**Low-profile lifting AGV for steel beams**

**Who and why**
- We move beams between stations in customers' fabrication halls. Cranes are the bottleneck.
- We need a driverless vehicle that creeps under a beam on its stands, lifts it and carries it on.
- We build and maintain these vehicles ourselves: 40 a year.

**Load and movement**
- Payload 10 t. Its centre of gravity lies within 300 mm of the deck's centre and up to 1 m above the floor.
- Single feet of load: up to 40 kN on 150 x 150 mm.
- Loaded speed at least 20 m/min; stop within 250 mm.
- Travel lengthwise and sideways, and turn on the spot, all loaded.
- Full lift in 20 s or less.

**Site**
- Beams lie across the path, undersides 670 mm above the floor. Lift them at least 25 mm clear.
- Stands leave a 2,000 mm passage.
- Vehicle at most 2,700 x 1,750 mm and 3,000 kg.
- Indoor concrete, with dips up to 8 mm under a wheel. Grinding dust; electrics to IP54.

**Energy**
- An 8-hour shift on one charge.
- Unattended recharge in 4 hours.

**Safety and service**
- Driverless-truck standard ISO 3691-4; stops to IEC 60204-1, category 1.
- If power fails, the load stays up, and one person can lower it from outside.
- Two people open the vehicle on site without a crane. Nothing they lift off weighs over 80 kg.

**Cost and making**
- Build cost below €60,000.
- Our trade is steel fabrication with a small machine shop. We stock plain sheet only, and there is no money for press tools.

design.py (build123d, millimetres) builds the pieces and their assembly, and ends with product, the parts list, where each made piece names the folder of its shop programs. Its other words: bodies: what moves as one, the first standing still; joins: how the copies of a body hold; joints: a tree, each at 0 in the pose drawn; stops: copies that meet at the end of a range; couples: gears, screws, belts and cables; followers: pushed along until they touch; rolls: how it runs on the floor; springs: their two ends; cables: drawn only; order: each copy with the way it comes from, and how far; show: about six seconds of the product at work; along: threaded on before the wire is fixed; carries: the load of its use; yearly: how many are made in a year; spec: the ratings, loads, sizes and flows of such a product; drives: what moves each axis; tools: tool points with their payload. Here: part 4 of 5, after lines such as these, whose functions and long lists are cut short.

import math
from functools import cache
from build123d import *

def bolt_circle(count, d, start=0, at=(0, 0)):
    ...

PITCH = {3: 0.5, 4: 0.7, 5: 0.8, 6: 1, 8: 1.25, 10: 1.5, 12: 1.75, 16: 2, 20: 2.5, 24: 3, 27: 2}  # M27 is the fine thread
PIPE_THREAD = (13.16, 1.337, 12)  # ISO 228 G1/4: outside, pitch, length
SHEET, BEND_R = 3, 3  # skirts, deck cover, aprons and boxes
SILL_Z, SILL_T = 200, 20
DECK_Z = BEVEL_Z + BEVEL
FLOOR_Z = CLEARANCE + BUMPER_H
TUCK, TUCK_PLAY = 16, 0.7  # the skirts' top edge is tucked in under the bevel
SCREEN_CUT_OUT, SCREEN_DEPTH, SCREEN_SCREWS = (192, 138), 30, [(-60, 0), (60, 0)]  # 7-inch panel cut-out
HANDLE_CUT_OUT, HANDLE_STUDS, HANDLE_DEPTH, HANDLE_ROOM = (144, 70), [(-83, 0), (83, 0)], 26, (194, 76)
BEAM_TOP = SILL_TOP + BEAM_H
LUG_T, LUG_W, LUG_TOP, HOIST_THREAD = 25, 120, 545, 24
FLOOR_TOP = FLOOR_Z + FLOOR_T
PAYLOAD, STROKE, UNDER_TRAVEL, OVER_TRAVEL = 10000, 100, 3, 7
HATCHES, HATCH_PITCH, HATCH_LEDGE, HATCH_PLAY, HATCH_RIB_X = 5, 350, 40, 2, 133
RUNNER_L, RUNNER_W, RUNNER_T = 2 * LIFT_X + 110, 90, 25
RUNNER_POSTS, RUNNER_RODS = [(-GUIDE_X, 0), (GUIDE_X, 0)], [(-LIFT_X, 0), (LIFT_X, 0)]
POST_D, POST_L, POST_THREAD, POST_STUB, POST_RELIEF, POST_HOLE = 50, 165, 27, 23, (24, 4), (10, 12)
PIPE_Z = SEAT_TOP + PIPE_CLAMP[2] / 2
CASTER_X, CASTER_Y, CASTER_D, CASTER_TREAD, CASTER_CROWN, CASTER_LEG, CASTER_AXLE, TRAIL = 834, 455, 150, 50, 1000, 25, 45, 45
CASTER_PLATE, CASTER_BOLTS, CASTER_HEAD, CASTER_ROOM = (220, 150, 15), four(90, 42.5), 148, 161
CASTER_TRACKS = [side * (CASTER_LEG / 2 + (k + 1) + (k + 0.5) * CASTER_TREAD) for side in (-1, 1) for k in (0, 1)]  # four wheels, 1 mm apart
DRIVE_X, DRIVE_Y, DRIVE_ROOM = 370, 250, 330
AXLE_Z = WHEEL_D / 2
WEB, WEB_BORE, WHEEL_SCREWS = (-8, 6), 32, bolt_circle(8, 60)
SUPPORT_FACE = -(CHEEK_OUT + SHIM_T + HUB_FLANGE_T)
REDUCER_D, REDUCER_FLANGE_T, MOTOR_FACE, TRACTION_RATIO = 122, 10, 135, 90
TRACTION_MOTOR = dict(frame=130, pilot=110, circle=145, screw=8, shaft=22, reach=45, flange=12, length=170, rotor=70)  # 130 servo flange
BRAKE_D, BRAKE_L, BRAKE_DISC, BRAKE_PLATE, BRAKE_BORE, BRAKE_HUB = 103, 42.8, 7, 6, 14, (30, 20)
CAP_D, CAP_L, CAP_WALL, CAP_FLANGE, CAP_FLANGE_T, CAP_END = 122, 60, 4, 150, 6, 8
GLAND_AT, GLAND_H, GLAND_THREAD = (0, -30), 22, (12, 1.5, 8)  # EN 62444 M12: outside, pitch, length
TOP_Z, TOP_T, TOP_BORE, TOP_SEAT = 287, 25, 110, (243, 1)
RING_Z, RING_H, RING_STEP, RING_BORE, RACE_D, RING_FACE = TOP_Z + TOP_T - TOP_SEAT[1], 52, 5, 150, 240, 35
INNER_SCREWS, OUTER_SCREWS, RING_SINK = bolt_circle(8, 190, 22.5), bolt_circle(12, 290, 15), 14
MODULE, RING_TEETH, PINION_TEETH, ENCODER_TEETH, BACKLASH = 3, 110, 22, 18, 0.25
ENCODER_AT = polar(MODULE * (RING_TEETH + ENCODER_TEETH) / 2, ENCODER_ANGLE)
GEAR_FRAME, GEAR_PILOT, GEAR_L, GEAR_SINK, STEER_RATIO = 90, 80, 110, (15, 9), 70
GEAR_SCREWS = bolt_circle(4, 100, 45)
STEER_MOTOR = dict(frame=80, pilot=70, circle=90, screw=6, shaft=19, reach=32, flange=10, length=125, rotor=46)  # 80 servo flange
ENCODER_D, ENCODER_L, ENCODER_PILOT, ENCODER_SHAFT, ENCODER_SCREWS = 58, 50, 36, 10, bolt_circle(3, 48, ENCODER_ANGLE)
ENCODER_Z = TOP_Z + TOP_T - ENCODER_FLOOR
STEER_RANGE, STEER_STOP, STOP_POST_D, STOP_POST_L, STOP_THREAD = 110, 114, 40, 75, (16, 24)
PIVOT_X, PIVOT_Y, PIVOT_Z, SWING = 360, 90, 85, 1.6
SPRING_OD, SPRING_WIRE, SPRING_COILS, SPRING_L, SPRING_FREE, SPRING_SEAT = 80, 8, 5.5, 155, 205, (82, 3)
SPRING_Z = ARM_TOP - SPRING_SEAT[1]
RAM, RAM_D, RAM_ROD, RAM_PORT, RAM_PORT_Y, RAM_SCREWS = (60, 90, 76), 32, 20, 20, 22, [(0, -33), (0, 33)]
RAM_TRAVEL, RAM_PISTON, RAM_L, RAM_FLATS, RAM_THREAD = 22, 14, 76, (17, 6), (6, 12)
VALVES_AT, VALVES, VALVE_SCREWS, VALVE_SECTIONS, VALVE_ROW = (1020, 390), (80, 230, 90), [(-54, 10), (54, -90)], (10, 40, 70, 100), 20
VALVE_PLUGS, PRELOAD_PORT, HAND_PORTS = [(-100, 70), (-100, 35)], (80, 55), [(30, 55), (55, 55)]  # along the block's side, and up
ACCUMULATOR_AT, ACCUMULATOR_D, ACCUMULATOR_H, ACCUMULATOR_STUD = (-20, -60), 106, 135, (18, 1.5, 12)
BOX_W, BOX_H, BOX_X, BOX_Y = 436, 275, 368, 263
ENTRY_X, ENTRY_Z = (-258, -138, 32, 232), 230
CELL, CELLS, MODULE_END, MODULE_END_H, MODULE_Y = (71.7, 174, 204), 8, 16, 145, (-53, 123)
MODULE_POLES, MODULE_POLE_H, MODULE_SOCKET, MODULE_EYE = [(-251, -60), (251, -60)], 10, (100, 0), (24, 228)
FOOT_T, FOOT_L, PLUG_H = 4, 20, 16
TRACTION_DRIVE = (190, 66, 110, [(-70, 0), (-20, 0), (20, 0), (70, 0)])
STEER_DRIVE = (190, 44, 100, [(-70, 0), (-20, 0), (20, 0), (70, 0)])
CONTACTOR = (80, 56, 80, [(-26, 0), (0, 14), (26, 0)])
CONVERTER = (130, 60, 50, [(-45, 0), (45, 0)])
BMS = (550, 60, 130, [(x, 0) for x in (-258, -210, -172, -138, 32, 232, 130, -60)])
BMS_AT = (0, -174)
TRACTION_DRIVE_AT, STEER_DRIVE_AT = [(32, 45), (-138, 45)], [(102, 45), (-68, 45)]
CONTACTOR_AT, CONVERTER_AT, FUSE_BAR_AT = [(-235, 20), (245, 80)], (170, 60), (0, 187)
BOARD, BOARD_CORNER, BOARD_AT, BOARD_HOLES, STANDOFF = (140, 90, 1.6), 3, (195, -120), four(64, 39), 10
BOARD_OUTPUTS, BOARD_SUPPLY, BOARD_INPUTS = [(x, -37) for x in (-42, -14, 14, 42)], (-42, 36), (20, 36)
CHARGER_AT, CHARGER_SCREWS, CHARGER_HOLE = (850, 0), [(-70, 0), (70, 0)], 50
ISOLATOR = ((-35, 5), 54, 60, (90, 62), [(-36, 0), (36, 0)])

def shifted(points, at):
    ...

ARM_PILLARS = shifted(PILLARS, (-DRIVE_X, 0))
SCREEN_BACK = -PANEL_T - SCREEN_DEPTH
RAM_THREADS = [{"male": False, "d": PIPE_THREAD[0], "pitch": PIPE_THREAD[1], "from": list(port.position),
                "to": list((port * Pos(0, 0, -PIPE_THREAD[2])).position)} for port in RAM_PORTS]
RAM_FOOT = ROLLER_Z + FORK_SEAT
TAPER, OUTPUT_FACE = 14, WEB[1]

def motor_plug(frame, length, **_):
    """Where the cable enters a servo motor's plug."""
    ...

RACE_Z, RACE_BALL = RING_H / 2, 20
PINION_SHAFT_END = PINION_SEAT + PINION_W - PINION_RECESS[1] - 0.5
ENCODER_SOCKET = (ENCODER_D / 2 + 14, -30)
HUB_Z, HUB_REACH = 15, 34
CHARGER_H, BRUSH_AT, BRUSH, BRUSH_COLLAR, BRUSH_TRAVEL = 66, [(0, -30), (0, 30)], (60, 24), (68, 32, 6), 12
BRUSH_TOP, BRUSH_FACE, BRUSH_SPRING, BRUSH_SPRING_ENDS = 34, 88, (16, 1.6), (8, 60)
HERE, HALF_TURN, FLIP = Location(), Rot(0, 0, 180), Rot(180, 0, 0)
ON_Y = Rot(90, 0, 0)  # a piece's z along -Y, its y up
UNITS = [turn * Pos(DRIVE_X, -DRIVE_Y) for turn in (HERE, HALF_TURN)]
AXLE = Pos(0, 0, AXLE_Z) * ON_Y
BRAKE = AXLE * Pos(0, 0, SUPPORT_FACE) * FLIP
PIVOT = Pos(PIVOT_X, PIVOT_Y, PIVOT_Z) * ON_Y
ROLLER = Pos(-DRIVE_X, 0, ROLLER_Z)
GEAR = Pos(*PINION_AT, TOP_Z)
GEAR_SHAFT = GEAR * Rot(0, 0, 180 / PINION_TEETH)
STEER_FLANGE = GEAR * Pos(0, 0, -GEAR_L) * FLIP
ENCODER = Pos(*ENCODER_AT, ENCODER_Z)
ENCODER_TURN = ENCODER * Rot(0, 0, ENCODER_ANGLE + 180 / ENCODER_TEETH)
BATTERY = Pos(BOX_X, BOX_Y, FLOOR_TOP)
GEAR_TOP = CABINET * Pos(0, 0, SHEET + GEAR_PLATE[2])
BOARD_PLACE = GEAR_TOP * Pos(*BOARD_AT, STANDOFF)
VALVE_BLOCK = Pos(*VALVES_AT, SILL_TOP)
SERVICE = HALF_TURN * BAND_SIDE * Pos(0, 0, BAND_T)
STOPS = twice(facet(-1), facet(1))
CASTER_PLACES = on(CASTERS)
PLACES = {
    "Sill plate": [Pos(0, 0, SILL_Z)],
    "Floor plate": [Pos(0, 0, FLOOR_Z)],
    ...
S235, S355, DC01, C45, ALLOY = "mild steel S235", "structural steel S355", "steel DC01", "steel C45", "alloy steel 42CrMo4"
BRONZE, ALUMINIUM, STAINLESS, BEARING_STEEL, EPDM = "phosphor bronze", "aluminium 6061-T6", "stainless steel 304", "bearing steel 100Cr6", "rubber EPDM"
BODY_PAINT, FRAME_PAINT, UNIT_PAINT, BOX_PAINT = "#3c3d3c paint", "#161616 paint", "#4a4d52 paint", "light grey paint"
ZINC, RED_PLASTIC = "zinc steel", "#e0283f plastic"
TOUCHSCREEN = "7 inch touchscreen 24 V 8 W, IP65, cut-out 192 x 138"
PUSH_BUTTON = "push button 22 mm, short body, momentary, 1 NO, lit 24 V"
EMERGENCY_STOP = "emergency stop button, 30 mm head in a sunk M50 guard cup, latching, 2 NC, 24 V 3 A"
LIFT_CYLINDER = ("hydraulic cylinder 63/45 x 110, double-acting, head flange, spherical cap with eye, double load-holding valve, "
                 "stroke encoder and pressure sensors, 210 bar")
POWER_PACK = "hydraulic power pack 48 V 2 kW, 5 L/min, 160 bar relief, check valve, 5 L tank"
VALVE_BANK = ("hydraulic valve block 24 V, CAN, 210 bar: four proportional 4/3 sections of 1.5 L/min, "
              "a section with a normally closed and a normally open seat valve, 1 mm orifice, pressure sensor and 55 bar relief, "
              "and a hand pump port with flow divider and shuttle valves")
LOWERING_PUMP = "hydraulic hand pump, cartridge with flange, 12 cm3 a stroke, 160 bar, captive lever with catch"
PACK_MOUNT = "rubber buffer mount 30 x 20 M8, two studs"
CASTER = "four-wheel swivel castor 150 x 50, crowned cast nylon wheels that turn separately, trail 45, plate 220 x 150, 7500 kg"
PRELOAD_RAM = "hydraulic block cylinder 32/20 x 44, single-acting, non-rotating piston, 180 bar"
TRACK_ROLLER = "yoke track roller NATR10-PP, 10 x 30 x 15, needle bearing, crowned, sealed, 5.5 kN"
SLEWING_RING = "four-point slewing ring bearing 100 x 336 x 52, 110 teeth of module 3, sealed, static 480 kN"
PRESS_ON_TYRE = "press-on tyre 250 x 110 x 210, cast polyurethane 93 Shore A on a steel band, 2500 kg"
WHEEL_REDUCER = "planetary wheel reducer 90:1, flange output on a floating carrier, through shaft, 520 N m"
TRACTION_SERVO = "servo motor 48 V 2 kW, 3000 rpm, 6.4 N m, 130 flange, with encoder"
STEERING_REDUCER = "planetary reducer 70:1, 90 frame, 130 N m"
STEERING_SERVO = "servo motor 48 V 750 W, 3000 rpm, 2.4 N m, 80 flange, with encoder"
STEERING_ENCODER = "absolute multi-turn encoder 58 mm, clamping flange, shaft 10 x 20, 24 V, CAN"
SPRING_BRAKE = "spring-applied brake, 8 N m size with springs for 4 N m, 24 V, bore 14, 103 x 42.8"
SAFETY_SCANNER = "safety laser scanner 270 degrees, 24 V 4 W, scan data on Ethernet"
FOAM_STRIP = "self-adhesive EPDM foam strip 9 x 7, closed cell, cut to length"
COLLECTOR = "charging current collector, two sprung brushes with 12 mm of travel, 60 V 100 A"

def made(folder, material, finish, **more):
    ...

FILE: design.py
def standard(name):
    return {"bought": name}


def bought(name, material, finish, grams, **more):
    return {"bought": name, "material": material, "finish": finish, "grams": grams, **more}


def tapped(d, points, z0, z1, pitch=None, male=False):
    return [{"male": male, "d": d, "pitch": pitch or PITCH[d], "from": [x, y, z0], "to": [x, y, z1]} for x, y in points]


PIECES = {
    "Sill plate": made("sill_plate", S355, FRAME_PAINT),
    "Floor plate": made("floor_plate", S355, FRAME_PAINT),
    "Band end": made("band_end", S235, FRAME_PAINT),
    "Band side": made("band_side", S235, FRAME_PAINT),
    "Service band": made("service_band", S235, FRAME_PAINT),
    "Main beam": made("main_beam", S355, FRAME_PAINT),
    "Cross member": made("cross_member", S355, FRAME_PAINT),
    "Middle member": made("middle_member", S355, FRAME_PAINT),
    "Hoist lug": made("hoist_lug", S355, FRAME_PAINT),
    "Outrigger": made("outrigger", S355, FRAME_PAINT),
    "End post": made("end_post", S355, FRAME_PAINT),
    "End bevel": made("end_bevel", S235, BODY_PAINT),
    "Corner bevel": made("corner_bevel", S235, BODY_PAINT),
    "Side bevel": made("side_bevel", S235, BODY_PAINT),
    "Lift seat": made("lift_seat", S355, FRAME_PAINT),
    "Pivot lug": made("pivot_lug", S355, FRAME_PAINT),
    "Spring pad": made("spring_pad", S355, FRAME_PAINT),
    "Side skirt": made("side_skirt", DC01, BODY_PAINT),
    "End skirt": made("end_skirt", DC01, BODY_PAINT),
    "Control skirt": made("control_skirt", DC01, BODY_PAINT),
    "Skirt screw, thread lock": standard("ISO7380 M6x16"),
    "Control panel": made("control_panel", S235, BODY_PAINT),
    "Panel stud": bought("weld stud ISO 13918 PT M5 x 12", S235, "copper", 2, threads=tapped(5, [(0, 0)], 12, 0.8, male=True)),
    "Panel nut": standard("ISO7040 M5"),
    "Touchscreen case": bought(TOUCHSCREEN, "PC-ABS", "#2a2a2a plastic", 520, threads=tapped(5, SCREEN_SCREWS, SCREEN_BACK, SCREEN_BACK + 12)),
    "Touchscreen glass": bought(TOUCHSCREEN, "glass", "white plastic", 80),
    "Touchscreen clamp": bought("panel clamp for a 7 inch touchscreen", S235, ZINC, 180),
    "Touchscreen screw": standard("ISO4762 M5x12"),
    "Push button body": bought(PUSH_BUTTON, STAINLESS, "stainless steel", 45, threads=tapped(22, [(0, 0)], -18, 0, 1, male=True)),
    "Push button lens": bought(PUSH_BUTTON, "PC", RED_PLASTIC, 3),
    "Push button nut": bought(PUSH_BUTTON, STAINLESS, "stainless steel", 8, threads=tapped(22, [(0, 0)], 0, 5, 1)),
    "Emergency stop body": bought(EMERGENCY_STOP, ALUMINIUM, "aluminium", 110, threads=tapped(50, [(0, 0)], -20, 0, 1.5, male=True)),
    "Emergency stop head": bought(EMERGENCY_STOP, "PA6", RED_PLASTIC, 9),
    "Emergency stop nut": bought(EMERGENCY_STOP, ALUMINIUM, "aluminium", 14, threads=tapped(50, [(0, 0)], 0, 5, 1.5)),
    "Hoist plug": made("hoist_plug", "acetal (POM)", "black plastic", threads=tapped(HOIST_THREAD, [(0, 0)], -SHEET - LUG_T, -SHEET, male=True)),
    "Bumper plate": made("bumper_plate", S235, FRAME_PAINT),
    "Bumper carrier": made("bumper_carrier", S235, FRAME_PAINT),
    "Sill grommet": bought("long rubber grommet, blind, for a 30 mm hole, 30 x 24, 20 mm wall", EPDM, "black rubber", 10),
    "Floor grommet": bought("long rubber grommet, blind, for a 30 mm hole, 30 x 24, 15 mm wall", EPDM, "black rubber", 9),
    "Carrier grommet": bought("rubber grommet, blind, for a 12 mm hole, 12 x 8, 2 mm panel", EPDM, "black rubber", 0.8),
    "Bumper contact edge": bought("safety contact edge 20 x 55, made endless to size, two zones, 24 V, 8k2 end resistors", EPDM, "black rubber", 6800),
    "Bumper screw, thread lock": standard("ISO4762 M8x20"),
    "Deck cover": made("deck_cover", S235, BODY_PAINT),
    "Deck plate": made("deck_plate", S355, BODY_PAINT),
    "Deck hatch": made("deck_hatch", S355, BODY_PAINT),
    "Hatch rib": made("hatch_rib", S355, BODY_PAINT),
    "Deck lip": made("deck_lip", S355, BODY_PAINT),
    "Deck beam": made("deck_beam", S355, BODY_PAINT),
    "Deck rib": made("deck_rib", S355, BODY_PAINT),
    "Deck runner": made("deck_runner", S355, BODY_PAINT, threads=tapped(POST_THREAD, RUNNER_POSTS, 0, RUNNER_T)),
    "Rod screw, thread lock": standard("ISO4762 M12x80"),
    "End apron": made("end_apron", S235, BODY_PAINT),
    "Side apron": made("side_apron", S235, BODY_PAINT),
    "Flush handle": bought("flush pull handle 185 x 90, two M8 studs", STAINLESS, "stainless steel", 420,
                           threads=tapped(8, HANDLE_STUDS, -HANDLE_DEPTH, 0, male=True)),
    "Handle nut": standard("ISO7040 M8"),
    "Guide post": made("guide_post", C45, "chrome", threads=tapped(POST_THREAD, [(0, 0)], POST_STUB, POST_RELIEF[1], male=True)),
    "Guide housing": made("guide_housing", C45, ZINC),
    "Guide bush": made("guide_bush", BRONZE, "bronze"),
    "Guide screw": standard("ISO4762 M8x30"),
    "Lift cylinder barrel": bought(LIFT_CYLINDER, S355, "#2c5aa0 paint", 6700),
    "Lift cylinder rod": bought(LIFT_CYLINDER, C45, "chrome", 3000),
    "Cylinder screw": standard("ISO4762 M12x35"),
    "Pipe clamp": bought("twin pipe clamp DIN 3015-3 for 8 mm pipe, with cover plate", "PA6-GF30", "black plastic", 45),
    "Clamp screw": standard("ISO4762 M6x40"),
    "Power pack": bought(POWER_PACK, ALUMINIUM, "#2c5aa0 paint", 24000),
    "Pack mount plate": bought(PACK_MOUNT, S235, ZINC, 18, threads=tapped(8, [(0, 0)], -18, 0, male=True)),
    "Pack mount rubber": bought(PACK_MOUNT, "rubber NR", "black rubber", 13),
    "Pack nut": standard("ISO7040 M8"),
    "Valve block": bought(VALVE_BANK, ALUMINIUM, "#2c5aa0 paint", 7400,
                          threads=tapped(ACCUMULATOR_STUD[0], [ACCUMULATOR_AT], VALVES[2], VALVES[2] - ACCUMULATOR_STUD[2] - 4, ACCUMULATOR_STUD[1])),
    "Accumulator": bought("diaphragm accumulator 0.5 L, 210 bar, charged to 15 bar, M18 x 1.5", S355, "black paint", 1800,
                          threads=tapped(ACCUMULATOR_STUD[0], [(0, 0)], -ACCUMULATOR_STUD[2], 0, ACCUMULATOR_STUD[1], male=True)),
    "Valve block screw": standard("ISO4762 M8x25"),
    "Caster plate": bought(CASTER, S355, ZINC, 5900),
    "Caster fork": bought(CASTER, ALLOY, ZINC, 7000),
    "Caster wheel": bought(CASTER, "PA6", "#e8dfc4 plastic", 1400),
    "Caster bolt": standard("ISO4017 M16x60"),
    "Caster nut": standard("ISO7040 M16"),
    "Arm plate": made("arm_plate", S355, UNIT_PAINT),
    "Knee plate": made("knee_plate", S355, UNIT_PAINT),
    "Arm rib": made("arm_rib", S355, UNIT_PAINT),
    "Arm knee": made("arm_knee", S355, UNIT_PAINT),
    "Arm boss": made("arm_boss", S355, UNIT_PAINT),
    "Pivot bush": made("pivot_bush", BRONZE, "bronze"),
    "Pivot pin": made("pivot_pin", ALLOY, "blackened steel"),
    "Pivot circlip": bought("shaft circlip DIN 471 40 x 1.75, groove 37.5 x 1.85", "spring steel", "blackened steel", 6),
    "Spring pillar": made("spring_pillar", C45, ZINC),
    "Suspension spring": made("suspension_spring", "spring steel", "yellow paint"),
    "Spring bridge": made("spring_bridge", S355, ZINC),
    "Pillar screw": standard("ISO4762 M16x240"),
    "Preload ram body": bought(PRELOAD_RAM, C45, "#2c5aa0 paint", 2900, threads=tapped(8, RAM_SCREWS, 0, -20) + RAM_THREADS),
    "Preload ram rod": bought(PRELOAD_RAM, C45, "chrome", 240, threads=tapped(RAM_THREAD[0], [(0, 0)], 0, RAM_THREAD[1])),
    "Ram fork": made("ram_fork", C45, ZINC),
    "Fork screw, thread lock": standard("ISO7380 M6x12"),
    "Ram roller inner": bought(TRACK_ROLLER, BEARING_STEEL, "ground steel", 24),
    "Ram roller outer": bought(TRACK_ROLLER, BEARING_STEEL, "ground steel", 40),
    "Roller pin": standard("ISO2338 10x32"),
    "Bleed plug": bought("hexagon screw plug G1/4 with captive NBR seal, 400 bar", C45, ZINC, 22,
                         threads=tapped(PIPE_THREAD[0], [(0, 0)], 2 - PIPE_THREAD[2], 0, PIPE_THREAD[1], male=True)),
    "Ram pad": bought("rest pad DIN 6321 A 40 x 13, hardened and ground", "tool steel O1", "ground steel", 177),
    "Ram screw": standard("ISO4762 M8x40"),
    "Steering stop": made("steering_stop", C45, ZINC),
    "Steering stop screw, thread lock": standard("ISO4762 M16x45"),
    "Slewing ring outer": bought(SLEWING_RING, ALLOY, "blackened steel", 12900, threads=tapped(12, OUTER_SCREWS, RING_H, RING_H - 26)),
    "Slewing ring inner": bought(SLEWING_RING, ALLOY, "blackened steel", 10800),
    "Outer ring screw, thread lock": standard("ISO4762 M12x45"),
    "Inner ring screw, thread lock": standard("ISO4762 M12x55"),
    "Top plate": made("top_plate", S355, UNIT_PAINT),
    "Cheek": made("cheek", S355, UNIT_PAINT),
    "Cable guard": made("cable_guard", S235, UNIT_PAINT),
    "Wheel rim": made("wheel_rim", "ductile iron", "blackened steel"),
    "Tyre band": bought(PRESS_ON_TYRE, S355, "blackened steel", 2900),
    "Tyre": bought(PRESS_ON_TYRE, "TPU", "orange rubber", 1450),
    "Spindle bearing cup": bought("taper roller bearing 32928, 140 x 190 x 32", BEARING_STEEL, "ground steel", 900),
    "Spindle bearing cone": bought("taper roller bearing 32928, 140 x 190 x 32", BEARING_STEEL, "ground steel", 1650),
    "Spindle seal": bought("rotary shaft seal 150 x 190 x 12, type A, NBR", "rubber NBR", "black rubber", 210),
    "Support bearing cup": bought("taper roller bearing 30210, 50 x 90 x 21.75", BEARING_STEEL, "ground steel", 178),
    "Support bearing cone": bought("taper roller bearing 30210, 50 x 90 x 21.75", BEARING_STEEL, "ground steel", 362),
    "Support seal": bought("rotary shaft seal 62 x 90 x 10, type A, NBR", "rubber NBR", "black rubber", 62),
    "Wheel spindle": made("wheel_spindle", C45, "blackened steel"),
    "End support": made("end_support", C45, "blackened steel"),
    "Bearing shim": made("bearing_shim", STAINLESS, "stainless steel"),
    "Spindle screw, thread lock": standard("ISO4762 M10x45"),
    "Support screw, thread lock": standard("ISO4762 M10x35"),
    "Wheel screw, thread lock": standard("ISO4762 M10x30"),
    "Wheel reducer housing": bought(WHEEL_REDUCER, ALLOY, "bright steel", 7600,
                                    threads=tapped(8, bolt_circle(4, TRACTION_MOTOR["circle"], 45), MOTOR_FACE, MOTOR_FACE - 20)),
    "Wheel reducer output": bought(WHEEL_REDUCER, ALLOY, "bright steel", 2600, threads=tapped(10, WHEEL_SCREWS, OUTPUT_FACE, OUTPUT_FACE + 20)),
    "Wheel reducer sun": bought(WHEEL_REDUCER, ALLOY, "bright steel", 850),
    "Traction motor stator": bought(TRACTION_SERVO, ALUMINIUM, "black paint", 6600),
    "Traction motor rotor": bought(TRACTION_SERVO, C45, "bright steel", 2900),
    "Traction motor screw": standard("ISO4762 M8x25"),
    "Shaft bearing outer": standard("BEARING 6002"),  # sealed, 2RS: it keeps its own and the hub's grease off the brake disc
    "Shaft bearing inner": standard("BEARING 6002"),
    "Brake key": bought("parallel key DIN6885 A 5 x 5 x 16, steel C45", C45, "bright steel", 2.93),
    "Brake rotor": bought(SPRING_BRAKE, C45, "black", 144),
    "Brake plate": bought(SPRING_BRAKE, S235, "blackened steel", 348),
    "Brake body": bought(SPRING_BRAKE, S235, ZINC, 1008),
    "Brake circlip": bought("shaft circlip DIN 471 14 x 1, groove 13.4 x 1.1", "spring steel", "blackened steel", 0.65),
    "Brake screw": standard("ISO4762 M5x55"),
    "Brake cap": made("brake_cap", ALUMINIUM, "aluminium", threads=tapped(GLAND_THREAD[0], [GLAND_AT], CAP_L, CAP_L - CAP_END, GLAND_THREAD[1])),
    "Brake gland": standard("GLAND M12"),
    "Cap screw": standard("ISO4762 M5x16"),
    "Steering reducer housing": bought(STEERING_REDUCER, ALLOY, "bright steel", 2900,
                                       threads=tapped(8, GEAR_SCREWS, 0, -18) + tapped(6, bolt_circle(4, STEER_MOTOR["circle"], 45), -GEAR_L, 16 - GEAR_L)),
    "Steering reducer output": bought(STEERING_REDUCER, ALLOY, "bright steel", 1000, threads=tapped(8, [(0, 0)], PINION_SHAFT_END, PINION_SHAFT_END - 20)),
    "Steering reducer sun": bought(STEERING_REDUCER, ALLOY, "bright steel", 240),
    "Steering reducer screw": standard("ISO4762 M8x30"),
    "Steering motor stator": bought(STEERING_SERVO, ALUMINIUM, "black paint", 1900),
    "Steering motor rotor": bought(STEERING_SERVO, C45, "bright steel", 900),
    "Steering motor screw": standard("ISO4762 M6x20"),
    "Steering pinion": made("steering_pinion", ALLOY, "bright steel"),
    "Pinion key": bought("parallel key DIN6885 A 6 x 6 x 36, steel C45", C45, "bright steel", 9.8),
    "Pinion washer": bought("washer DIN 440 R9, 9 x 28 x 3", S235, ZINC, 13),
    "Pinion screw, thread lock": standard("ISO4762 M8x20"),
    "Steering encoder body": bought(STEERING_ENCODER, ALUMINIUM, "aluminium", 290, threads=tapped(4, ENCODER_SCREWS, 0, -10)),
    "Steering encoder shaft": bought(STEERING_ENCODER, STAINLESS, "stainless steel", 60),
    "Encoder screw": standard("ISO4762 M4x12"),
    "Encoder pinion": made("encoder_pinion", "acetal (POM)", "white plastic"),
    "Encoder set screw": standard("ISO4026 M4x10"),
    "Power box": made("power_box", DC01, BOX_PAINT),
    "Power box end": made("power_box_end", DC01, BOX_PAINT),
    "Power box lid": made("power_box_lid", DC01, BOX_PAINT),
    "Power box gasket": bought(FOAM_STRIP, "foam", "black rubber", 18),
    "Lid standoff": standard("STANDOFF M5x8"),
    "Lid screw, thread lock": standard("ISO7380 M5x10"),
    "Grommet": bought("rubber cable entry for a 48 mm hole, 40 mm membrane, 3 mm panel", EPDM, "black rubber", 13),
    "Battery module": bought("LiFePO4 battery module 8S 25.6 V 280 Ah, lifting eyes, sense socket for cell taps and thermistors", ALUMINIUM,
                             "#2f7fd0 plastic", 47000),
    "Module screw": standard("ISO4762 M8x160"),
    "Battery manager": bought("battery management and protection unit 16S, 200 A fuse, contactor, precharge, switched 125 A charge port, "
                              "fused 15 A auxiliary output, two 8-cell sense inputs with balancing, CAN", S235, "dark grey paint", 5200),
    "Manager screw": standard("ISO4762 M8x20"),
    "Gear plate": made("gear_plate", "aluminium 5052-H32", "aluminium"),
    "Gear plate screw": standard("ISO4762 M8x25"),
    "Traction servo drive": bought("servo drive 48 V, 60 A, 150 A peak, CAN, safe stop 1, safe torque off", ALUMINIUM, "black paint", 1900),
    "Steering servo drive": bought("servo drive 48 V, 25 A, 60 A peak, CAN, safe stop 1, safe torque off", ALUMINIUM, "black paint", 1100),
    "Contactor": bought("two-pole DC contactor 48 V 250 A, 24 V coil, mirror contact", "PBT-GF30 V0", "grey plastic", 650),
    "Converter": bought("isolated DC-DC converter 48 V to 24 V, 15 A", ALUMINIUM, "aluminium", 700),
    "Fuse bar": bought("two-pole fused busbar 58 V 250 A, fuses 2 x 100 A, 2 x 40 A, 60 A", "PBT-GF30 V0", "#e8741c plastic", 2100),
    "Cabinet screw": standard("ISO4762 M5x12"),
    "Standoff": bought("hexagon standoff M3 x 10, male and female", "brass C360", "brass", 2,
                       threads=tapped(3, [(0, 0)], -5, 0, male=True) + tapped(3, [(0, 0)], STANDOFF, STANDOFF - 8)),
    "Output board": made("output_board", "FR4", "green"),
    "Board screw": standard("ISO4762 M3x8"),
    "Control box": made("control_box", DC01, BOX_PAINT),
    "Control box end": made("control_box_end", DC01, BOX_PAINT),
    "Control box lid": made("control_box_lid", DC01, BOX_PAINT),
    "Control box gasket": bought(FOAM_STRIP, "foam", "black rubber", 14),
    "Navigation computer": bought("fanless vehicle controller 24 V 40 W, CAN, 4 x Ethernet, Wi-Fi, gyroscope", ALUMINIUM, "dark grey paint", 1800),
    "Safety controller": bought("safety controller 24 V 8 W, two channels, relay outputs 6 A with two force-guided contacts in series, safe off-delay 1 s",
                                "PC V0", "yellow plastic", 750),
    "Fuse block": bought("electronic fuse block 24 V 20 A, six channels: 6 A, 4 A, 4 x 2 A", "PC V0", "grey plastic", 180),
    "Controller screw": standard("ISO4762 M5x16"),
    "Cable tray": made("cable_tray", DC01, BOX_PAINT),
    "Tray screw, thread lock": standard("ISO7380 M6x16"),
    "Sensor distributor": bought("M12 sensor distributor, 6 ports and trunk, 24 V, IP67", "PA6-GF30", "yellow plastic", 320),
    "Distributor screw": standard("ISO4762 M5x16"),
    "Safety scanner body": bought(SAFETY_SCANNER, ALUMINIUM, "black paint", 620),
    "Safety scanner window": bought(SAFETY_SCANNER, "PC", "black plastic", 50),
    "Scanner screw": standard("ISO4762 M5x16"),
    "Sounder": bought("warning sounder 24 V 3 W, 95 dB, IP65", "ABS", "black plastic", 160),
    "Sounder screw": standard("ISO4762 M5x16"),
    "Antenna": bought("puck antenna, Wi-Fi 2.4 and 5 GHz", "ABS", "black plastic", 45),
    "Antenna screw": standard("ISO4762 M4x12"),
    "Charging block": bought(COLLECTOR, "PA6-GF30", "black plastic", 900),
    "Charging contact": bought(COLLECTOR, "copper", "copper", 550),
    "Charging spring": bought(COLLECTOR, STAINLESS, "stainless steel", 9),
    "Charging block screw": standard("ISO4762 M8x25"),
    "Floor code reader": bought("floor code camera 24 V 6 W, reads at 100 mm to 0.2 mm, Ethernet, IP67", "PC-ABS", "black plastic", 260),
    "Reader screw": standard("ISO4762 M8x25"),
    "Battery isolator": bought("two-pole battery isolator switch 80 V 250 A, breaks under load, lockable, flange mount, IP67", "PBT-GF30 V0", RED_PLASTIC, 380),
    "Brake release socket": bought("flanged circular socket, 3 poles, 24 V 5 A, with cap, IP67", "PA6-GF30", "black plastic", 35),
    "Hand pump body": bought(LOWERING_PUMP, C45, ZINC, 1400),
    "Hand pump lever": bought(LOWERING_PUMP, C45, ZINC, 850),
    "Service screw, thread lock": standard("ISO7380 M5x10"),
}


def every(*pieces):
    return [f"{piece}-{k + 1}" for piece in pieces for k in range(len(PLACES[piece]))]


def share(n, *pieces, of=2):
    """The copies of the n-th drive unit, side or corner, counted from 1."""
    return [name for piece in pieces for count in [len(PLACES[piece]) // of] for name in every(piece)[(n - 1) * count:n * count]]


def spot(place, *point):
    return list((place * Pos(*point)).position)


def way(place, *direction):
    """A direction in the coordinates of place."""
    return [round(v, 6) for v in (place * Pos(*direction)).position - place.position]


# ---------------------------------------------------------------- bodies, joints and drives

BODIES = {"frame": [], "deck": every("Deck cover", "Deck plate", "Deck hatch", "Hatch rib", "Deck lip", "Deck beam", "Deck rib", "Deck runner",
                                     "Rod screw, thread lock", "End apron", "Side apron", "Flush handle", "Handle nut", "Guide post", "Lift cylinder rod")}
LIFT_ENDS = [-UNDER_TRAVEL, STROKE + OVER_TRAVEL]
JOINTS = [{"name": "lift", "type": "slide", "on": "frame", "moves": "deck", "at": [0, 0, DECK_Z], "axis": [0, 0, 1], "range": LIFT_ENDS}]
STOPS_MET = [{"joint": "lift", "at": end, "between": ["Lift cylinder rod-1", "Lift cylinder barrel-1"]} for end in LIFT_ENDS]
# The lift works from 0 to STROKE, so the deck stands on oil even when it is down, and never meets the glands. 5 L/min moves it at 6.7 mm/s.
# Each cylinder has its own proportional valve, which the computer meters by its stroke encoder: the four stay within 1 mm.
# Each has its own load-holding valve on both sides of the piston, which only pump pressure opens: this is the lift's brake.
# The pinned rods thus take all tilting moments, pushing or pulling; the guide posts lean freely in their bushes and take side load only.
# The rated load needs 85 bar when centred and 135 bar at 300 mm toward a corner; the pack gives 140 bar after the valves, and its relief opens at 160.
# Load chart: centre of gravity within 300 mm of the deck's centre, and up to 1 m above the floor.
# The cylinders' pressures show where it lies; further out the vehicle neither lifts nor drives.
DRIVEN = [{"joint": "lift", "by": ["Lift cylinder barrel-1", "Lift cylinder rod-1"], "rated": 174000, "peak": 199000, "speed": 6.7, "brake": True}]
COUPLES, FOLLOWERS, SPRINGS, WHEELS = [], [], [], []


def hinge(name, parent, place, pieces, **more):
    """A body that turns about the z of place."""
    BODIES[name] = pieces
    JOINTS.append({"name": name, "type": "hinge", "on": parent, "moves": name, "at": spot(place, 0, 0, 0), "axis": way(place, 0, 0, 1), **more})


# The springs and its own weight press each drive wheel down with 6 kN. The rams have a circuit of their own, on an accumulator:
# the computer weighs the load by the cylinders' pressures, deck up or down, and from 4 t on sets 4.3 bar a tonne. Lift pressure never reaches them.
# Without current the filling valve is shut and the other is open: at any stop, rams and accumulator empty through its orifice in 8 s.
# The grip thus lasts through the second of braking, and a stopped vehicle keeps only the springs' 12 kN against its 25 kN of weight.
# Under the rated load each ram adds 7 kN. The wheels' 2 x 13 kN grip with 15.6 kN at a friction of 0.6; the brakes ask 5.8.
# Tipping, crabbing toward a load at the chart's edge, about the leading casters at y = 455 - 45: 98.1 x 0.11 + 25.1 x 0.40 - 13 x 0.82 = 10.2 kN m
# hold it down. Every stop, a safety stop too, follows the drives' ramp of 0.5 m/s2, and the brakes close at rest.
# Only a loss of power or a failed drive closes them at speed: with such a load they then ask 8.0 kN m of those 10.2.
# The casters bear 24 kN each, and are rated 74 kN running.
# At the chart's edge, on a floor so uneven that two carry alone, one bears 71 kN while braking and 74 parked.
# Swinging all four loaded casters from rest takes 10 kN at a friction of 0.48, and 14 kN at 0.8; the drives give 7.7 kN, and 15.4 for a moment.
# Loaded, a turn on the spot cannot start from straight casters: the last 0.2 m of the approach must be a tightening curve that swings them round.
# That curve is still missing here, and is to be tested loaded.
for n, unit in enumerate(UNITS, 1):
    arm, steering, wheel, pinion = f"suspension {n}", f"steering {n}", f"wheel {n}", f"steering pinion {n}"
    axle = Location(spot(unit, 0, 0, AXLE_Z), (-90, 0, 0))
    hinge(arm, "frame", unit * PIVOT * FLIP, share(n, "Arm plate", "Knee plate", "Arm rib", "Arm knee", "Arm boss", "Pivot bush", "Ram pad",
                                                   "Steering stop", "Steering stop screw, thread lock", "Slewing ring outer", "Outer ring screw, thread lock"),
          range=[-SWING, SWING])  # the wheel drops below the casters over a dip in the floor
    hinge(steering, arm, unit * Pos(0, 0, RING_Z + RACE_Z), share(
        n, "Top plate", "Cheek", "Cable guard", "Slewing ring inner", "Inner ring screw, thread lock", "Wheel spindle", "End support", "Bearing shim",
        "Spindle bearing cone", "Support bearing cone", "Spindle screw, thread lock", "Support screw, thread lock",
        "Wheel reducer housing", "Traction motor stator", "Traction motor screw", "Shaft bearing outer",
        "Brake plate", "Brake body", "Brake screw", "Brake cap", "Brake gland", "Cap screw",
        "Steering reducer housing", "Steering reducer screw", "Steering motor stator", "Steering motor screw", "Steering encoder body", "Encoder screw"),
        range=[-STEER_RANGE, STEER_RANGE])
    hinge(wheel, steering, axle, share(n, "Wheel rim", "Tyre band", "Tyre", "Spindle bearing cup", "Support bearing cup", "Spindle seal", "Support seal",
                                       "Wheel screw, thread lock", "Wheel reducer output"))
    hinge(f"traction rotor {n}", steering, axle, share(n, "Wheel reducer sun", "Traction motor rotor", "Shaft bearing inner", "Brake key", "Brake rotor",
                                                       "Brake circlip"))
    hinge(pinion, steering, unit * GEAR, share(n, "Steering reducer output", "Steering pinion", "Pinion key", "Pinion washer", "Pinion screw, thread lock"))
    hinge(f"steering rotor {n}", steering, unit * GEAR, share(n, "Steering reducer sun", "Steering motor rotor"))
    hinge(f"encoder pinion {n}", steering, unit * ENCODER, share(n, "Steering encoder shaft", "Encoder pinion", "Encoder set screw"))
    BODIES[f"ram {n}"] = share(n, "Preload ram rod", "Ram fork", "Fork screw, thread lock", "Roller pin", "Ram roller inner")
    JOINTS.append({"name": f"ram {n}", "type": "slide", "on": "frame", "moves": f"ram {n}", "at": spot(unit, -DRIVE_X, 0, RAM_FOOT), "axis": [0, 0, 1],
                   "range": [-RAM_TRAVEL, RAM_TRAVEL]})
    hinge(f"ram roller {n}", f"ram {n}", unit * ROLLER * ON_Y, share(n, "Ram roller outer"))
    FOLLOWERS.append({"joint": f"ram {n}", "between": share(n, "Ram roller outer", "Ram pad"), "toward": -1})
    STOPS_MET += [{"joint": arm, "at": -SWING, "between": share(n, "Arm plate", "Spring pad")},
                  {"joint": arm, "at": SWING, "between": share(n, "Arm plate", "Spring pillar")[:2]}]
    SPRINGS += [{"copy": name, "from": [arm, spot(unit, *at, SPRING_Z)], "to": ["frame", spot(unit, *at, SPRING_Z + SPRING_L)]}
                for name, at in zip(share(n, "Suspension spring"), ARM_PILLARS)]
    COUPLES += [
        {"follows": f"traction rotor {n}", "drive": wheel, "ratio": TRACTION_RATIO, "between": share(n, "Wheel reducer sun", "Wheel reducer output"),
         "unit": True},
        {"follows": pinion, "drive": steering, "ratio": RING_TEETH / PINION_TEETH, "between": share(n, "Steering pinion", "Slewing ring outer")},
        {"follows": f"steering rotor {n}", "drive": pinion, "ratio": STEER_RATIO, "between": share(n, "Steering reducer sun", "Steering reducer output"),
         "unit": True},
        {"follows": f"encoder pinion {n}", "drive": steering, "ratio": RING_TEETH / ENCODER_TEETH, "between": share(n, "Encoder pinion", "Slewing ring outer")},
    ]
    # Traction: 6.4 N m x 90 x 0.85; 3000 rpm gives 26 m/min. Steering: 2.4 N m x 70 x 5, held to what the reducer bears.
    # The steering's range is the controller's; the steering stops lie 4 degrees further out.
    DRIVEN += [{"joint": wheel, "by": share(n, "Traction motor stator", "Traction motor rotor"), "rated": 480, "peak": 960, "speed": 191, "brake": True},
               {"joint": steering, "by": share(n, "Steering motor stator", "Steering motor rotor"), "rated": 500, "peak": 1000, "speed": 30}]
    WHEELS.append([wheel, f"Tyre-{n}"])

for n, swivel in enumerate(CASTER_PLACES, 1):
    hinge(f"caster swivel {n}", "frame", swivel * Pos(0, 0, SILL_Z - 25), [f"Caster fork-{n}"])
    for k, y in enumerate(CASTER_TRACKS, len(CASTER_TRACKS) * (n - 1) + 1):
        hinge(f"caster wheel {k}", f"caster swivel {n}", swivel * Location((-TRAIL, y, CASTER_D / 2), (-90, 0, 0)), [f"Caster wheel-{k}"])
        WHEELS.append([f"caster wheel {k}", f"Caster wheel-{k}"])

for n, place in enumerate(PLACES["Charging contact"], 1):
    brush, (top, foot) = f"charging brush {n}", [spot(place, 0, 0, z) for z in BRUSH_SPRING_ENDS]
    BODIES[brush] = [f"Charging contact-{n}"]
    JOINTS.append({"name": brush, "type": "slide", "on": "frame", "moves": brush, "at": foot, "axis": [0, 0, 1], "range": [0, BRUSH_TRAVEL]})
    STOPS_MET += [{"joint": brush, "at": end, "between": [f"Charging contact-{n}", "Charging block-1"]} for end in (0, BRUSH_TRAVEL)]
    SPRINGS.append({"copy": f"Charging spring-{n}", "from": ["frame", top], "to": [brush, foot]})


# ---------------------------------------------------------------- joins

def joined(kind, firsts, seconds):
    """Joins each of the first copies to the second copies in turn; the shorter list is spread over the longer."""
    count = max(len(firsts), len(seconds))
    return [[firsts[k * len(firsts) // count], seconds[k * len(seconds) // count], kind] for k in range(count)]


def join(kind, first, second):
    return joined(kind, every(first), every(second))


JOINS = [
    # Frame, deck, arms, wheel boxes and bumper: MAG fillet welds
    *[pair for piece in ("Band end", "Band side", "Service band", "Main beam", "Cross member", "Hoist lug", "Outrigger", "End post", "Pivot lug")
      for pair in join("weld", piece, "Sill plate")],
    *[pair for piece in ("Band end", "Band side", "Service band") for pair in join("weld", piece, "Floor plate")],
    *join("weld", "Side bevel", "Outrigger"), *join("weld", "End bevel", "End post"),
    *join("weld", "Corner bevel", "Side bevel"), *joined("weld", every("Corner bevel"), [f"End bevel-{n}" for n in (1, 2, 2, 1)]),
    *[[member, beam, "weld"] for member in every("Cross member", "Middle member") for beam in every("Main beam")],
    *joined("weld", every("Hoist lug"), [f"Main beam-{n}" for n in (1, 2, 2, 1)]),
    *[pair for piece in ("Outrigger", "Lift seat") for pair in joined("weld", every(piece), every("Main beam")[::-1])],
    *[[f"Lift seat-{seat}", f"Outrigger-{rib}", "weld"] for seat, ribs in ((1, (5, 6)), (2, (2, 3)), (3, (12, 13)), (4, (9, 10))) for rib in ribs],
    *join("weld", "Pivot lug", "Cross member"), *join("weld", "Spring pad", "Middle member"),
    *[pair for piece in ("Deck lip", "Deck beam", "Deck rib", "End apron", "Side apron") for pair in join("weld", piece, "Deck plate")],
    *[[rib, beam, "weld"] for rib in every("Deck rib") for beam in every("Deck beam")],
    *join("weld", "Deck runner", "Deck beam"), *join("weld", "Hatch rib", "Deck hatch"),
    *[pair for piece in ("Arm plate", "Arm rib", "Arm knee") for pair in join("weld", piece, "Knee plate")],
    *join("weld", "Arm rib", "Arm plate"), *join("weld", "Arm knee", "Arm boss"),
    *join("weld", "Cheek", "Top plate"), *join("weld", "Cable guard", "Cheek"),
    *join("weld", "Bumper carrier", "Bumper plate"),
    *join("weld", "Power box end", "Power box"), *join("weld", "Control box end", "Control box"),
    *join("weld", "Panel stud", "Control panel"),  # stud welds
    *join("glue", "Bumper contact edge", "Bumper carrier"), *join("glue", "Touchscreen glass", "Touchscreen case"),
    # The boxes are screwed down on polyurethane sealant, which closes the holes in their floors
    *join("glue", "Power box", "Floor plate"), *join("glue", "Control box", "Sill plate"),
    *join("glue", "Power box gasket", "Power box lid"), *join("glue", "Control box gasket", "Control box lid"),
    *join("glue", "Tyre", "Tyre band"),  # the tread comes cast onto its primed band
    *join("press", "Tyre band", "Wheel rim"),
    *join("press", "Ram pad", "Arm plate"), *join("press", "Roller pin", "Ram fork"),
    *joined("press", every("Lid standoff"), every("Power box", "Control box")),
    *join("press", "Pivot bush", "Arm boss"), *join("press", "Guide bush", "Guide housing"),
    *[pair for piece in ("Spindle bearing cup", "Support bearing cup", "Spindle seal", "Support seal") for pair in join("press", piece, "Wheel rim")],
    *join("press", "Shaft bearing inner", "Wheel reducer sun"),
    *joined("snap", every("Grommet")[:8], every("Power box")), *joined("snap", every("Grommet")[8:], every("Control box end")),
    *join("snap", "Carrier grommet", "Bumper carrier"),
    *join("snap", "Sill grommet", "Sill plate"), *join("snap", "Floor grommet", "Floor plate"),
    *join("snap", "Pivot circlip", "Pivot pin"), *join("snap", "Brake circlip", "Wheel reducer sun"),
    # Two people lift cover and hatches off. With the four rod screws out, the deck is hoisted by slings round its ribs
    *join("rests", "Deck cover", "Deck plate"), *join("rests", "Deck cover", "Deck hatch"),
    *[[hatch, beam, "rests"] for hatch in every("Deck hatch") for beam in every("Deck beam")],
    *joined("rests", [f"Deck runner-{n}" for n in (2, 1, 1, 2)], every("Lift cylinder rod")),
]

# ---------------------------------------------------------------- order of assembly

UP, DOWN = [0, 0, 1], [0, 0, -1]


def put(names, side=None, travel=100, **more):
    return {"put": names, **({"from": side, "travel": travel} if side else {}), **more}


def one_by_one(names, sides, travel):
    return [put([name], side, travel) for name, side in zip(names, sides)]


def along_z(piece, travel, sign=1, names=None):
    """Each copy comes in along its own z."""
    steps = {}
    for name, place in zip(every(piece), PLACES[piece]):
        if names is None or name in names:
            steps.setdefault(tuple(way(place, 0, 0, sign)), []).append(name)
    return [put(group, list(side), travel) for side, group in steps.items()]


def group(name, *steps):
    return {"group": name, "steps": list(steps)}


ENDS, SIDES = [[1, 0, 0], [-1, 0, 0]], [[0, -1, 0], [0, 1, 0]]


def weld_frame():
    return [
        put(every("Sill plate")), put(every("Main beam"), UP, 250), put(every("Cross member", "Middle member"), UP, 250),
        put(every("Spring pad", "Pivot lug"), UP, 400),
        put(every("Outrigger", "End post", "Hoist lug"), UP, 400), put(every("Lift seat"), UP, 200),
        put(every("Side bevel", "End bevel"), UP, 60), put(every("Corner bevel"), UP, 60),
        put(every("Band end"), DOWN, 150), put(every("Band side", "Service band"), DOWN, 150), put(every("Floor plate"), DOWN, 100),
    ]


def build_drive_unit(n):
    own, unit = lambda *pieces: share(n, *pieces), UNITS[n - 1]
    motor_side, brake_side = way(unit, 0, -1, 0), way(unit, 0, 1, 0)
    return [
        group(f"wheel {n}", put(own("Wheel rim")), put(own("Tyre band", "Tyre"), brake_side, 120),
              put(own("Spindle bearing cup", "Spindle bearing cone"), motor_side, 60), put(own("Spindle seal"), motor_side, 30)),
        group(
            f"drive unit {n}", put(own("Top plate")), put(own("Cheek"), DOWN, 50), put(own("Cable guard"), DOWN, 260),
            put([f"@wheel {n}"], DOWN, 280), put(own("Wheel spindle"), motor_side, 110),
            put(own("Wheel reducer housing", "Wheel reducer output", "Wheel reducer sun"), motor_side, 260),
            put(own("Spindle screw, thread lock"), motor_side, 60),
            put(own("Wheel screw, thread lock"), brake_side, 170), put(own("Support bearing cup", "Support bearing cone"), brake_side, 130),
            put(own("Support seal"), brake_side, 110),
            put(own("Bearing shim"), brake_side, 60), put(own("End support"), brake_side, 130), put(own("Support screw, thread lock"), brake_side, 70),
            put(own("Shaft bearing outer", "Shaft bearing inner"), brake_side, 50), put(own("Brake key"), way(unit, 1, 0, 0), 20),
            put(own("Brake rotor", "Brake plate", "Brake body"), brake_side, 50), put(own("Brake circlip"), brake_side, 40),
            put(own("Brake screw"), brake_side, 70),
            put(own("Brake cap"), brake_side, 70), put(own("Cap screw"), brake_side, 80), put(own("Brake gland"), brake_side, 20),
            put(own("Traction motor stator", "Traction motor rotor"), motor_side, 60), put(own("Traction motor screw"), motor_side, 200),
            put(own("Steering reducer housing", "Steering reducer output", "Steering reducer sun"), DOWN, 70), put(own("Steering reducer screw"), UP, 60),
            put(own("Steering motor stator", "Steering motor rotor"), DOWN, 50), put(own("Steering motor screw"), DOWN, 160),
            put(own("Steering encoder body", "Steering encoder shaft"), DOWN, 70), put(own("Encoder screw"), UP, 70),
            put(own("Pinion key"), way(unit * GEAR_SHAFT, 1, 0, 0), 20), put(own("Steering pinion"), UP, 60), put(own("Pinion washer"), UP, 30),
            put(own("Pinion screw, thread lock"), UP, 40),
            put(own("Encoder pinion"), UP, 50), put(own("Encoder set screw"), way(unit * ENCODER_TURN, 1, 0, 0), 30),
            put(own("Slewing ring outer", "Slewing ring inner"), UP, 70), put(own("Inner ring screw, thread lock"), UP, 100),
        ),
        group(f"arm {n}", put(own("Arm plate")), put(own("Knee plate"), UP, 40), put(own("Arm rib"), UP, 100),
              put(own("Arm knee"), DOWN, 30), put(own("Arm boss"), DOWN, 30),
              *one_by_one(own("Pivot bush"), (motor_side, brake_side), 60), put(own("Ram pad"), UP, 20),
              put(own("Steering stop"), DOWN, 30), put(own("Steering stop screw, thread lock"), UP, 110)),
        group(f"bridge {n}", put(own("Spring bridge")), put(own("Preload ram body", "Preload ram rod"), DOWN, 30), put(own("Ram screw"), UP, 60),
              put(own("Ram fork"), DOWN, 20), put(own("Fork screw, thread lock"), DOWN, 50),
              put(own("Ram roller inner", "Ram roller outer"), DOWN, 40), put(own("Roller pin"), way(unit, 0, 1, 0), 40)),
        put([f"@arm {n}"], UP, 560), put(own("Pivot pin"), brake_side, 250), *one_by_one(own("Pivot circlip"), (motor_side, brake_side), 20),
        put([f"@drive unit {n}"], DOWN, 380), put(own("Outer ring screw, thread lock"), UP, 100),
        put(own("Suspension spring"), UP, 220), put(own("Spring pillar"), UP, 260), put([f"@bridge {n}"], UP, 220), put(own("Pillar screw"), UP, 300),
    ]


def fit_lift():
    guides = [group(f"guide {n}", put([f"Guide housing-{n}"]), put([f"Guide bush-{n}"], UP, 60)) for n in (1, 2, 3, 4)]
    mounts = [put([f"Pack mount plate-{n}", f"Pack mount rubber-{n}", f"Pack mount plate-{n + 4}"], UP, 60) for n in (1, 2, 3, 4)]
    return [
        *guides, *[put([f"@guide {n}"], UP, 230) for n in (1, 2, 3, 4)], put(every("Guide screw"), UP, 120),
        *[put(share(n, "Lift cylinder barrel", "Lift cylinder rod", of=4), UP, 300) for n in (1, 2, 3, 4)], put(every("Cylinder screw"), UP, 130),
        put(every("Pipe clamp"), UP, 160), put(every("Clamp screw"), UP, 170),
        *mounts, put(every("Power pack"), UP, 320), put(every("Pack nut"), UP, 320),
        put(every("Valve block"), UP, 380), put(every("Valve block screw"), UP, 390), put(every("Accumulator"), UP, 300), *along_z("Bleed plug", 30),
    ]


def fit_electrics():
    def welded_box(name, n, ends, grommets):
        return group(name, put([boxes[n - 1]]), put(ends, UP, 300), put(share(n, "Lid standoff", of=3), DOWN, 20), *along_z("Grommet", 20, names=grommets))

    def lid(n, plate, foam):
        return [group(f"lid {n}", put([plate]), put([foam], DOWN, 20)), put([f"@lid {n}"], UP, 200)]

    boxes, grommets = every("Power box", "Control box"), every("Grommet")
    lids = zip((1, 2, 3), every("Power box lid", "Control box lid"), every("Power box gasket", "Control box gasket"))
    return [
        put(every("Sill grommet"), UP, 40), put(every("Floor grommet"), DOWN, 40),
        welded_box("battery box", 1, share(1, "Power box end"), grommets[:4]), put(["@battery box"], UP, 440),
        put(every("Battery module", "Battery manager"), UP, 440), put(every("Module screw", "Manager screw"), UP, 460),
        welded_box("drive cabinet", 2, share(2, "Power box end"), grommets[4:8]), put(["@drive cabinet"], UP, 440),
        group("gear plate", put(every("Gear plate")),
              put(every("Traction servo drive", "Steering servo drive", "Contactor", "Converter", "Fuse bar", "Standoff"), UP, 150),
              put(every("Cabinet screw"), UP, 150), put(every("Output board"), UP, 130), put(every("Board screw"), UP, 130)),
        put(["@gear plate"], UP, 440), put(every("Gear plate screw"), UP, 460),
        welded_box("control box", 3, every("Control box end"), grommets[8:]), put(["@control box"], UP, 340),
        put(every("Navigation computer", "Safety controller", "Fuse block"), UP, 340), put(every("Controller screw"), UP, 350),
        *[step for parts in lids for step in lid(*parts)], put(every("Lid screw, thread lock"), UP, 200),
        put(every("Cable tray", "Sensor distributor", "Sounder"), UP, 340),
        *[put(share(n, "Safety scanner body", "Safety scanner window"), UP, 400) for n in (1, 2)],
        put(every("Tray screw, thread lock", "Distributor screw", "Sounder screw", "Scanner screw"), UP, 350),
        put(every("Antenna"), DOWN, 200), put(every("Charging block", "Charging contact", "Charging spring"), DOWN, 120),
        put(every("Floor code reader"), DOWN, 120), put(every("Antenna screw", "Charging block screw", "Reader screw"), DOWN, 200),
        put(every("Battery isolator", "Brake release socket"), SIDES[1], 230), put(every("Hand pump body", "Hand pump lever"), SIDES[1], 250),
        put(every("Service screw, thread lock"), SIDES[1], 170),
    ]


def fit_covers():
    def stop_buttons(numbers):
        return [step for n in numbers for step in (put(share(n, "Emergency stop body", "Emergency stop head", of=4), way(STOPS[n - 1], 0, 0, 1), 60),
                                                   put([f"Emergency stop nut-{n}"], way(STOPS[n - 1], 0, 0, -1), 50))]

    (inside, outside), slant = ENDS, TUCK + 4
    return [
        group("end skirt", put(every("End skirt")), *stop_buttons((1, 2))),
        group("control panel", put(every("Control panel")), put(every("Panel stud"), inside, 20),
              put(every("Touchscreen case", "Touchscreen glass"), outside, 50), put(every("Touchscreen clamp"), inside, 50),
              put(every("Touchscreen screw"), inside, 20), *[put(share(n, "Push button body", "Push button lens", of=3), outside, 40) for n in (1, 2, 3)],
              put(every("Push button nut"), inside, 40)),
        group("control skirt", put(every("Control skirt")), *stop_buttons((3, 4)), put(["@control panel"], outside, 60), put(every("Panel nut"), inside, 30)),
        *[put([name], path=[[slant * x, slant * y, -slant], [100 * x, 100 * y, 0]])
          for name, (x, y, _) in zip(["@end skirt", "@control skirt", *every("Side skirt")], ENDS + SIDES)],
        put(every("Skirt screw, thread lock"), DOWN, 200),
        *[put(share(n, "Hoist plug", of=4), ENDS[n > 2], 50) for n in (1, 2, 3, 4)],
        group("bumper", put(every("Bumper plate")), *one_by_one(every("Bumper carrier"), (DOWN, DOWN), 60), *along_z("Carrier grommet", 20, -1),
              put(every("Bumper contact edge"), DOWN, 70)),
        put(["@bumper"], DOWN, 120), put(every("Bumper screw, thread lock"), DOWN, 130),
    ]


def fit_deck():
    ribs, hatches = every("Deck rib"), range(1, HATCHES + 1)
    return [
        group("deck", put(every("Deck plate")), put(every("Deck beam"), DOWN, 100), put(ribs[1:-1], DOWN, 100), put([ribs[0], ribs[-1]], DOWN, 100),
              put(every("Deck runner"), DOWN, 50),
              put(every("End apron"), DOWN, 160), put(every("Side apron"), DOWN, 160), put(every("Deck lip"), UP, 30), put(every("Guide post"), DOWN, 60)),
        put(["@deck"], UP, 300), *[put(share(n, "Rod screw, thread lock"), path=[[0, side * 160, 0], [0, 0, 150]]) for n, side in ((1, 1), (2, -1))],
        *[group(f"hatch {n}", put([f"Deck hatch-{n}"]), put(share(n, "Hatch rib", of=HATCHES), DOWN, 30)) for n in hatches],
        *[put([f"@hatch {n}"], UP, 120) for n in hatches],
        group("cover", put(every("Deck cover")), put(every("Flush handle"), UP, 50), put(every("Handle nut"), DOWN, 40)), put(["@cover"], UP, 60),
    ]


# The frame stands on trestles, so the arms hang on their pads: the pillar screws take 6 mm of thread before they load the springs.
# The bevel is welded to a gauge of the deck's outline, and the guide housings are set, on the play of their screws, to a gauge of its four posts.
# Posts and all screws in steel go in with thread lock, which also seals the tapped holes under the boxes.
# The brake caps sit on flange sealant. For a new tyre, spindle and end support slide out of their cones, which stay in the wheel behind their seals.
ORDER = [
    *weld_frame(),
    *[put(share(n, "Caster plate", "Caster fork", "Caster wheel", of=4), DOWN, 120) for n in (1, 2, 3, 4)],
    put([nut for nut, (x, _) in zip(every("Caster nut"), 4 * CASTER_BOLTS) if x > 0], DOWN, 200),
    put([nut for nut, (x, _) in zip(every("Caster nut"), 4 * CASTER_BOLTS) if x < 0], path=[[-47, 0, 0], [0, 0, -200]]),
    put(every("Caster bolt"), UP, 400),
    *build_drive_unit(1), *build_drive_unit(2), *fit_lift(), *fit_electrics(), *fit_covers(), *fit_deck(),
]

# ---------------------------------------------------------------- cables, pipes and hoses

BEND_RATIO = 3.4  # radius over diameter
POWER, SIGNAL, DATA, HOSE, PIPE, CORES = "orange rubber", "grey rubber", "green rubber", "black rubber", ZINC, ("red rubber", "black rubber")
TRAY_FLOOR, ENTRY, OVER_BEAM, UNDER_SILL = BEAM_TOP + SHEET, FLOOR_TOP + ENTRY_Z, BEAM_TOP + HUB_Z, 160
LOOP_X, LOOP_Z, LOOP_END = 190, 452, 342  # where the free loop to a drive unit leaves the tray, and where it ends in the slewing ring
TURN_X, TURN_ASIDE, TURN_UP = (420, 300, 278), 70, 110  # the second unit's cables turn back on the tray, between the ribs of a hatch
LANE = {"pump": 40, "traction": 21, "steering": 5, "encoder": -5, "brake": -12, "valves": -35, "bus": -42, "scan": -49, "trunk": -57}


def cable(d, finish, *route):
    """Straight runs with rounded corners; a body's name in the route carries the corners that follow it."""
    body, corners = "frame", []
    for item in route:
        body, corners = (item, corners) if isinstance(item, str) else (body, [*corners, (body, Vector(item))])
    ways = [(b - a).normalized() for (_, a), (_, b) in zip(corners, corners[1:])]
    through = []
    for (body, at), coming, going in zip(corners, [ways[0], *ways], [*ways, ways[-1]]):
        turn = math.radians(coming.get_angle(going))
        back = max(BEND_RATIO * d * math.tan(turn / 2), d * (turn > 0.001))
        for point, along in ((at - coming * back, coming), (at + going * back, going)):
            if not through or math.dist(point, through[-1][1]) > 1:
                through.append([body, [round(v, 2) for v in point], [round(v, 4) for v in along]])
    return {"d": d, "finish": finish, "through": through}


def pair(d, *route):
    """Plus and minus, side by side."""
    def beside(k, step):
        return Vector(route[k]) + Vector(step, step, step if 0 < k < len(route) - 1 else 0)

    return [cable(d, finish, *[beside(k, side * 0.37 * d) for k in range(len(route))]) for side, finish in zip((1, -1), CORES)]


def within(place, *points):
    return [spot(place, *point) for point in points]


def plug(unit, at, k, base=GEAR_TOP, turned=True):
    x, y = unit[3][k]
    return spot(base, *shifted([(-y, x) if turned else (x, y)], at)[0], unit[2] + PLUG_H)


def rise(point, z):
    return [point, (*point[:2], z)]


def arch(start, end, z):
    return [*rise(start, z), *rise(end, z)[::-1]]


def terminal(at):
    """The foot of a plug on the output board."""
    return spot(BOARD_PLACE, *at, BOARD[2])


def leave_cabinet(start, entry, offset, lane):
    """From a plug in the drive cabinet up, through one of its grommets, and out to under a lane of the tray."""
    x, z = -BOX_X - ENTRY_X[entry] + offset[0], ENTRY + offset[1]
    return [*rise(start, z), (x, BOX_W / 2 - BOX_Y - 32, z), (x, lane, z)]


def drive_cables(n):
    """Torsion-rated cables, 180 degrees a metre. Between their last tie on the tray and the wheel box they hang in a free loop of 0.7 m."""
    unit, body, entry, side = UNITS[n - 1], f"steering {n}", 3 - n, 2 * n - 3
    traction, steering = TRACTION_DRIVE_AT[n - 1], STEER_DRIVE_AT[n - 1]
    motor, steer_motor = spot(AXLE * Pos(0, 0, MOTOR_FACE), *motor_plug(**TRACTION_MOTOR)), spot(STEER_FLANGE, *motor_plug(**STEER_MOTOR))
    socket, cap, low = (ENCODER_AT[0], ENCODER_AT[1] - ENCODER_SOCKET[0], ENCODER_Z + ENCODER_SOCKET[1]), CAP_L + GLAND_H - SUPPORT_FACE, TOP_Z - 16
    brake = spot(BRAKE, *GLAND_AT, BRAKE_L)
    # Size, plug in the cabinet, place in the grommet, place in the slewing ring, and the way on from there
    runs = {
        "traction": (19, POWER, plug(TRACTION_DRIVE, traction, 0), (7, -6), (0, 20), [(0, -115, low), (0, -165, motor[2]), motor]),
        "steering": (11, POWER, plug(STEER_DRIVE, steering, 0), (-10, -6), (-16, -12), [(120, -42, low), (*steer_motor[:2], 215), steer_motor]),
        "encoder": (6, SIGNAL, plug(STEER_DRIVE, steering, 1), (-7, 9), (14, 2), [(socket[0], 42, socket[2]), socket]),
        "brake": (6, SIGNAL, terminal(BOARD_OUTPUTS[n - 1]), (3, 13), (-17, 14), [(0, cap + 26, low), (0, cap + 26, brake[2]), brake]),
    }
    cables = []
    for name, (d, finish, start, offset, (x, y), onward) in runs.items():
        lane, lying = side * LANE[name], TRAY_FLOOR + d / 2
        turn_back = [(-110, lane, lying), (TURN_X[0], lane, lying), *[(at, lane - TURN_ASIDE, lying + TURN_UP) for at in TURN_X[:2]], (TURN_X[2], lane, LOOP_Z)]
        tray = [*([(-270, lane, LOOP_Z)] if n == 1 else turn_back), (side * LOOP_X, lane, LOOP_Z)]
        fixed = cable(d, finish, *leave_cabinet(start, entry, offset, abs(lane)), *tray)
        turning = cable(d, finish, body, *within(unit, (x, y, LOOP_END), (x, y, low), *onward))
        cables.append({**fixed, "through": fixed["through"] + turning["through"]})
    return cables


def battery_cables():
    def module(n, at, height):
        return spot(PLACES["Battery module"][n], *at, CELL[2] + height)

    def pole(n, k):
        return module(n, MODULE_POLES[k], MODULE_POLE_H + 6)

    def manager(k):
        return plug(BMS, BMS_AT, k, BATTERY, False)

    def beside(point, x):
        return point[0] + x, *point[1:]

    def isolator(k, side, y, x):
        """From one terminal of the isolator, under the middle member, to the foot of a riser at x."""
        end = spot(SERVICE, ISOLATOR[0][0] + 11 * k, ISOLATOR[0][1] + 11 * side, -ISOLATOR[2])
        return [end, (end[0], y, end[2]), (x, y, end[2])]

    contactor, converter, near, far = plug(CONTACTOR, CONTACTOR_AT[0], 0), plug(CONVERTER, CONVERTER_AT, 1), manager(0), manager(5)
    plus, minus, low, high = near[0] + 7, near[0] - 7, ENTRY - 15, ENTRY + 14
    return [
        # Inside the box: the link between the modules, the string's ends, and the two sense harnesses
        cable(12, POWER, pole(0, 1), pole(1, 0)),
        *[cable(12, finish, start, *rise(end, start[2])[::-1]) for finish, start, end in zip(CORES, (pole(1, 1), pole(0, 0)), (manager(2), manager(1)))],
        *[cable(8, SIGNAL, *arch(module(n, MODULE_SOCKET, PLUG_H), manager(6 + n), ENTRY + 25)) for n in (0, 1)],
        # Behind the manager's fuses: main plus and auxiliary supply by way of the isolator, main minus direct
        cable(12, CORES[0], *rise(beside(near, 7), ENTRY), (plus, 2, ENTRY), *isolator(1, 1, 2, plus)[::-1]),
        cable(12, CORES[0], *isolator(1, -1, -2, -plus), (-plus, -2, ENTRY), (-plus, -150, ENTRY), *rise(beside(contactor, -7), ENTRY)[::-1]),
        cable(12, CORES[1], *rise(beside(near, -7), ENTRY), (minus, 0, ENTRY), (-minus, 0, ENTRY), (-minus, -150, ENTRY),
              *rise(beside(contactor, 7), ENTRY)[::-1]),
        cable(7, POWER, *rise(manager(4), low), (manager(4)[0], 27, low), (150, 27, low), *isolator(-1, 1, 27, 150)[::-1]),
        cable(7, POWER, *isolator(-1, -1, -24, -near[0]), (-near[0], -24, low), (-near[0], -400, low), (-500, -400, low), *rise(converter, low)[::-1]),
        *pair(10, *rise((*CHARGER_AT, FLOOR_Z), 165), (far[0], -5, 165), (far[0], -5, ENTRY), *rise(far, ENTRY)[::-1]),
        cable(6, SIGNAL, *rise(manager(3), high), (manager(3)[0], 16, high), (-near[0], 16, high), (-near[0], -150, high),
              *rise(plug(TRACTION_DRIVE, TRACTION_DRIVE_AT[1], 1), high)[::-1]),
    ]


def to_valves(lane, k, x):
    """From the end of the tray to a plug on the valve block."""
    end, y = spot(VALVE_BLOCK, -VALVES[0] / 2 - PLUG_H, *VALVE_PLUGS[k]), LANE[lane]
    return [(x - 70, y, TRAY_FLOOR + 3), (x - 30, y + 30, PIPE_Z), (x - 30, 180, PIPE_Z), (x, end[1], BEAM_TOP), (x, *end[1:]), end]
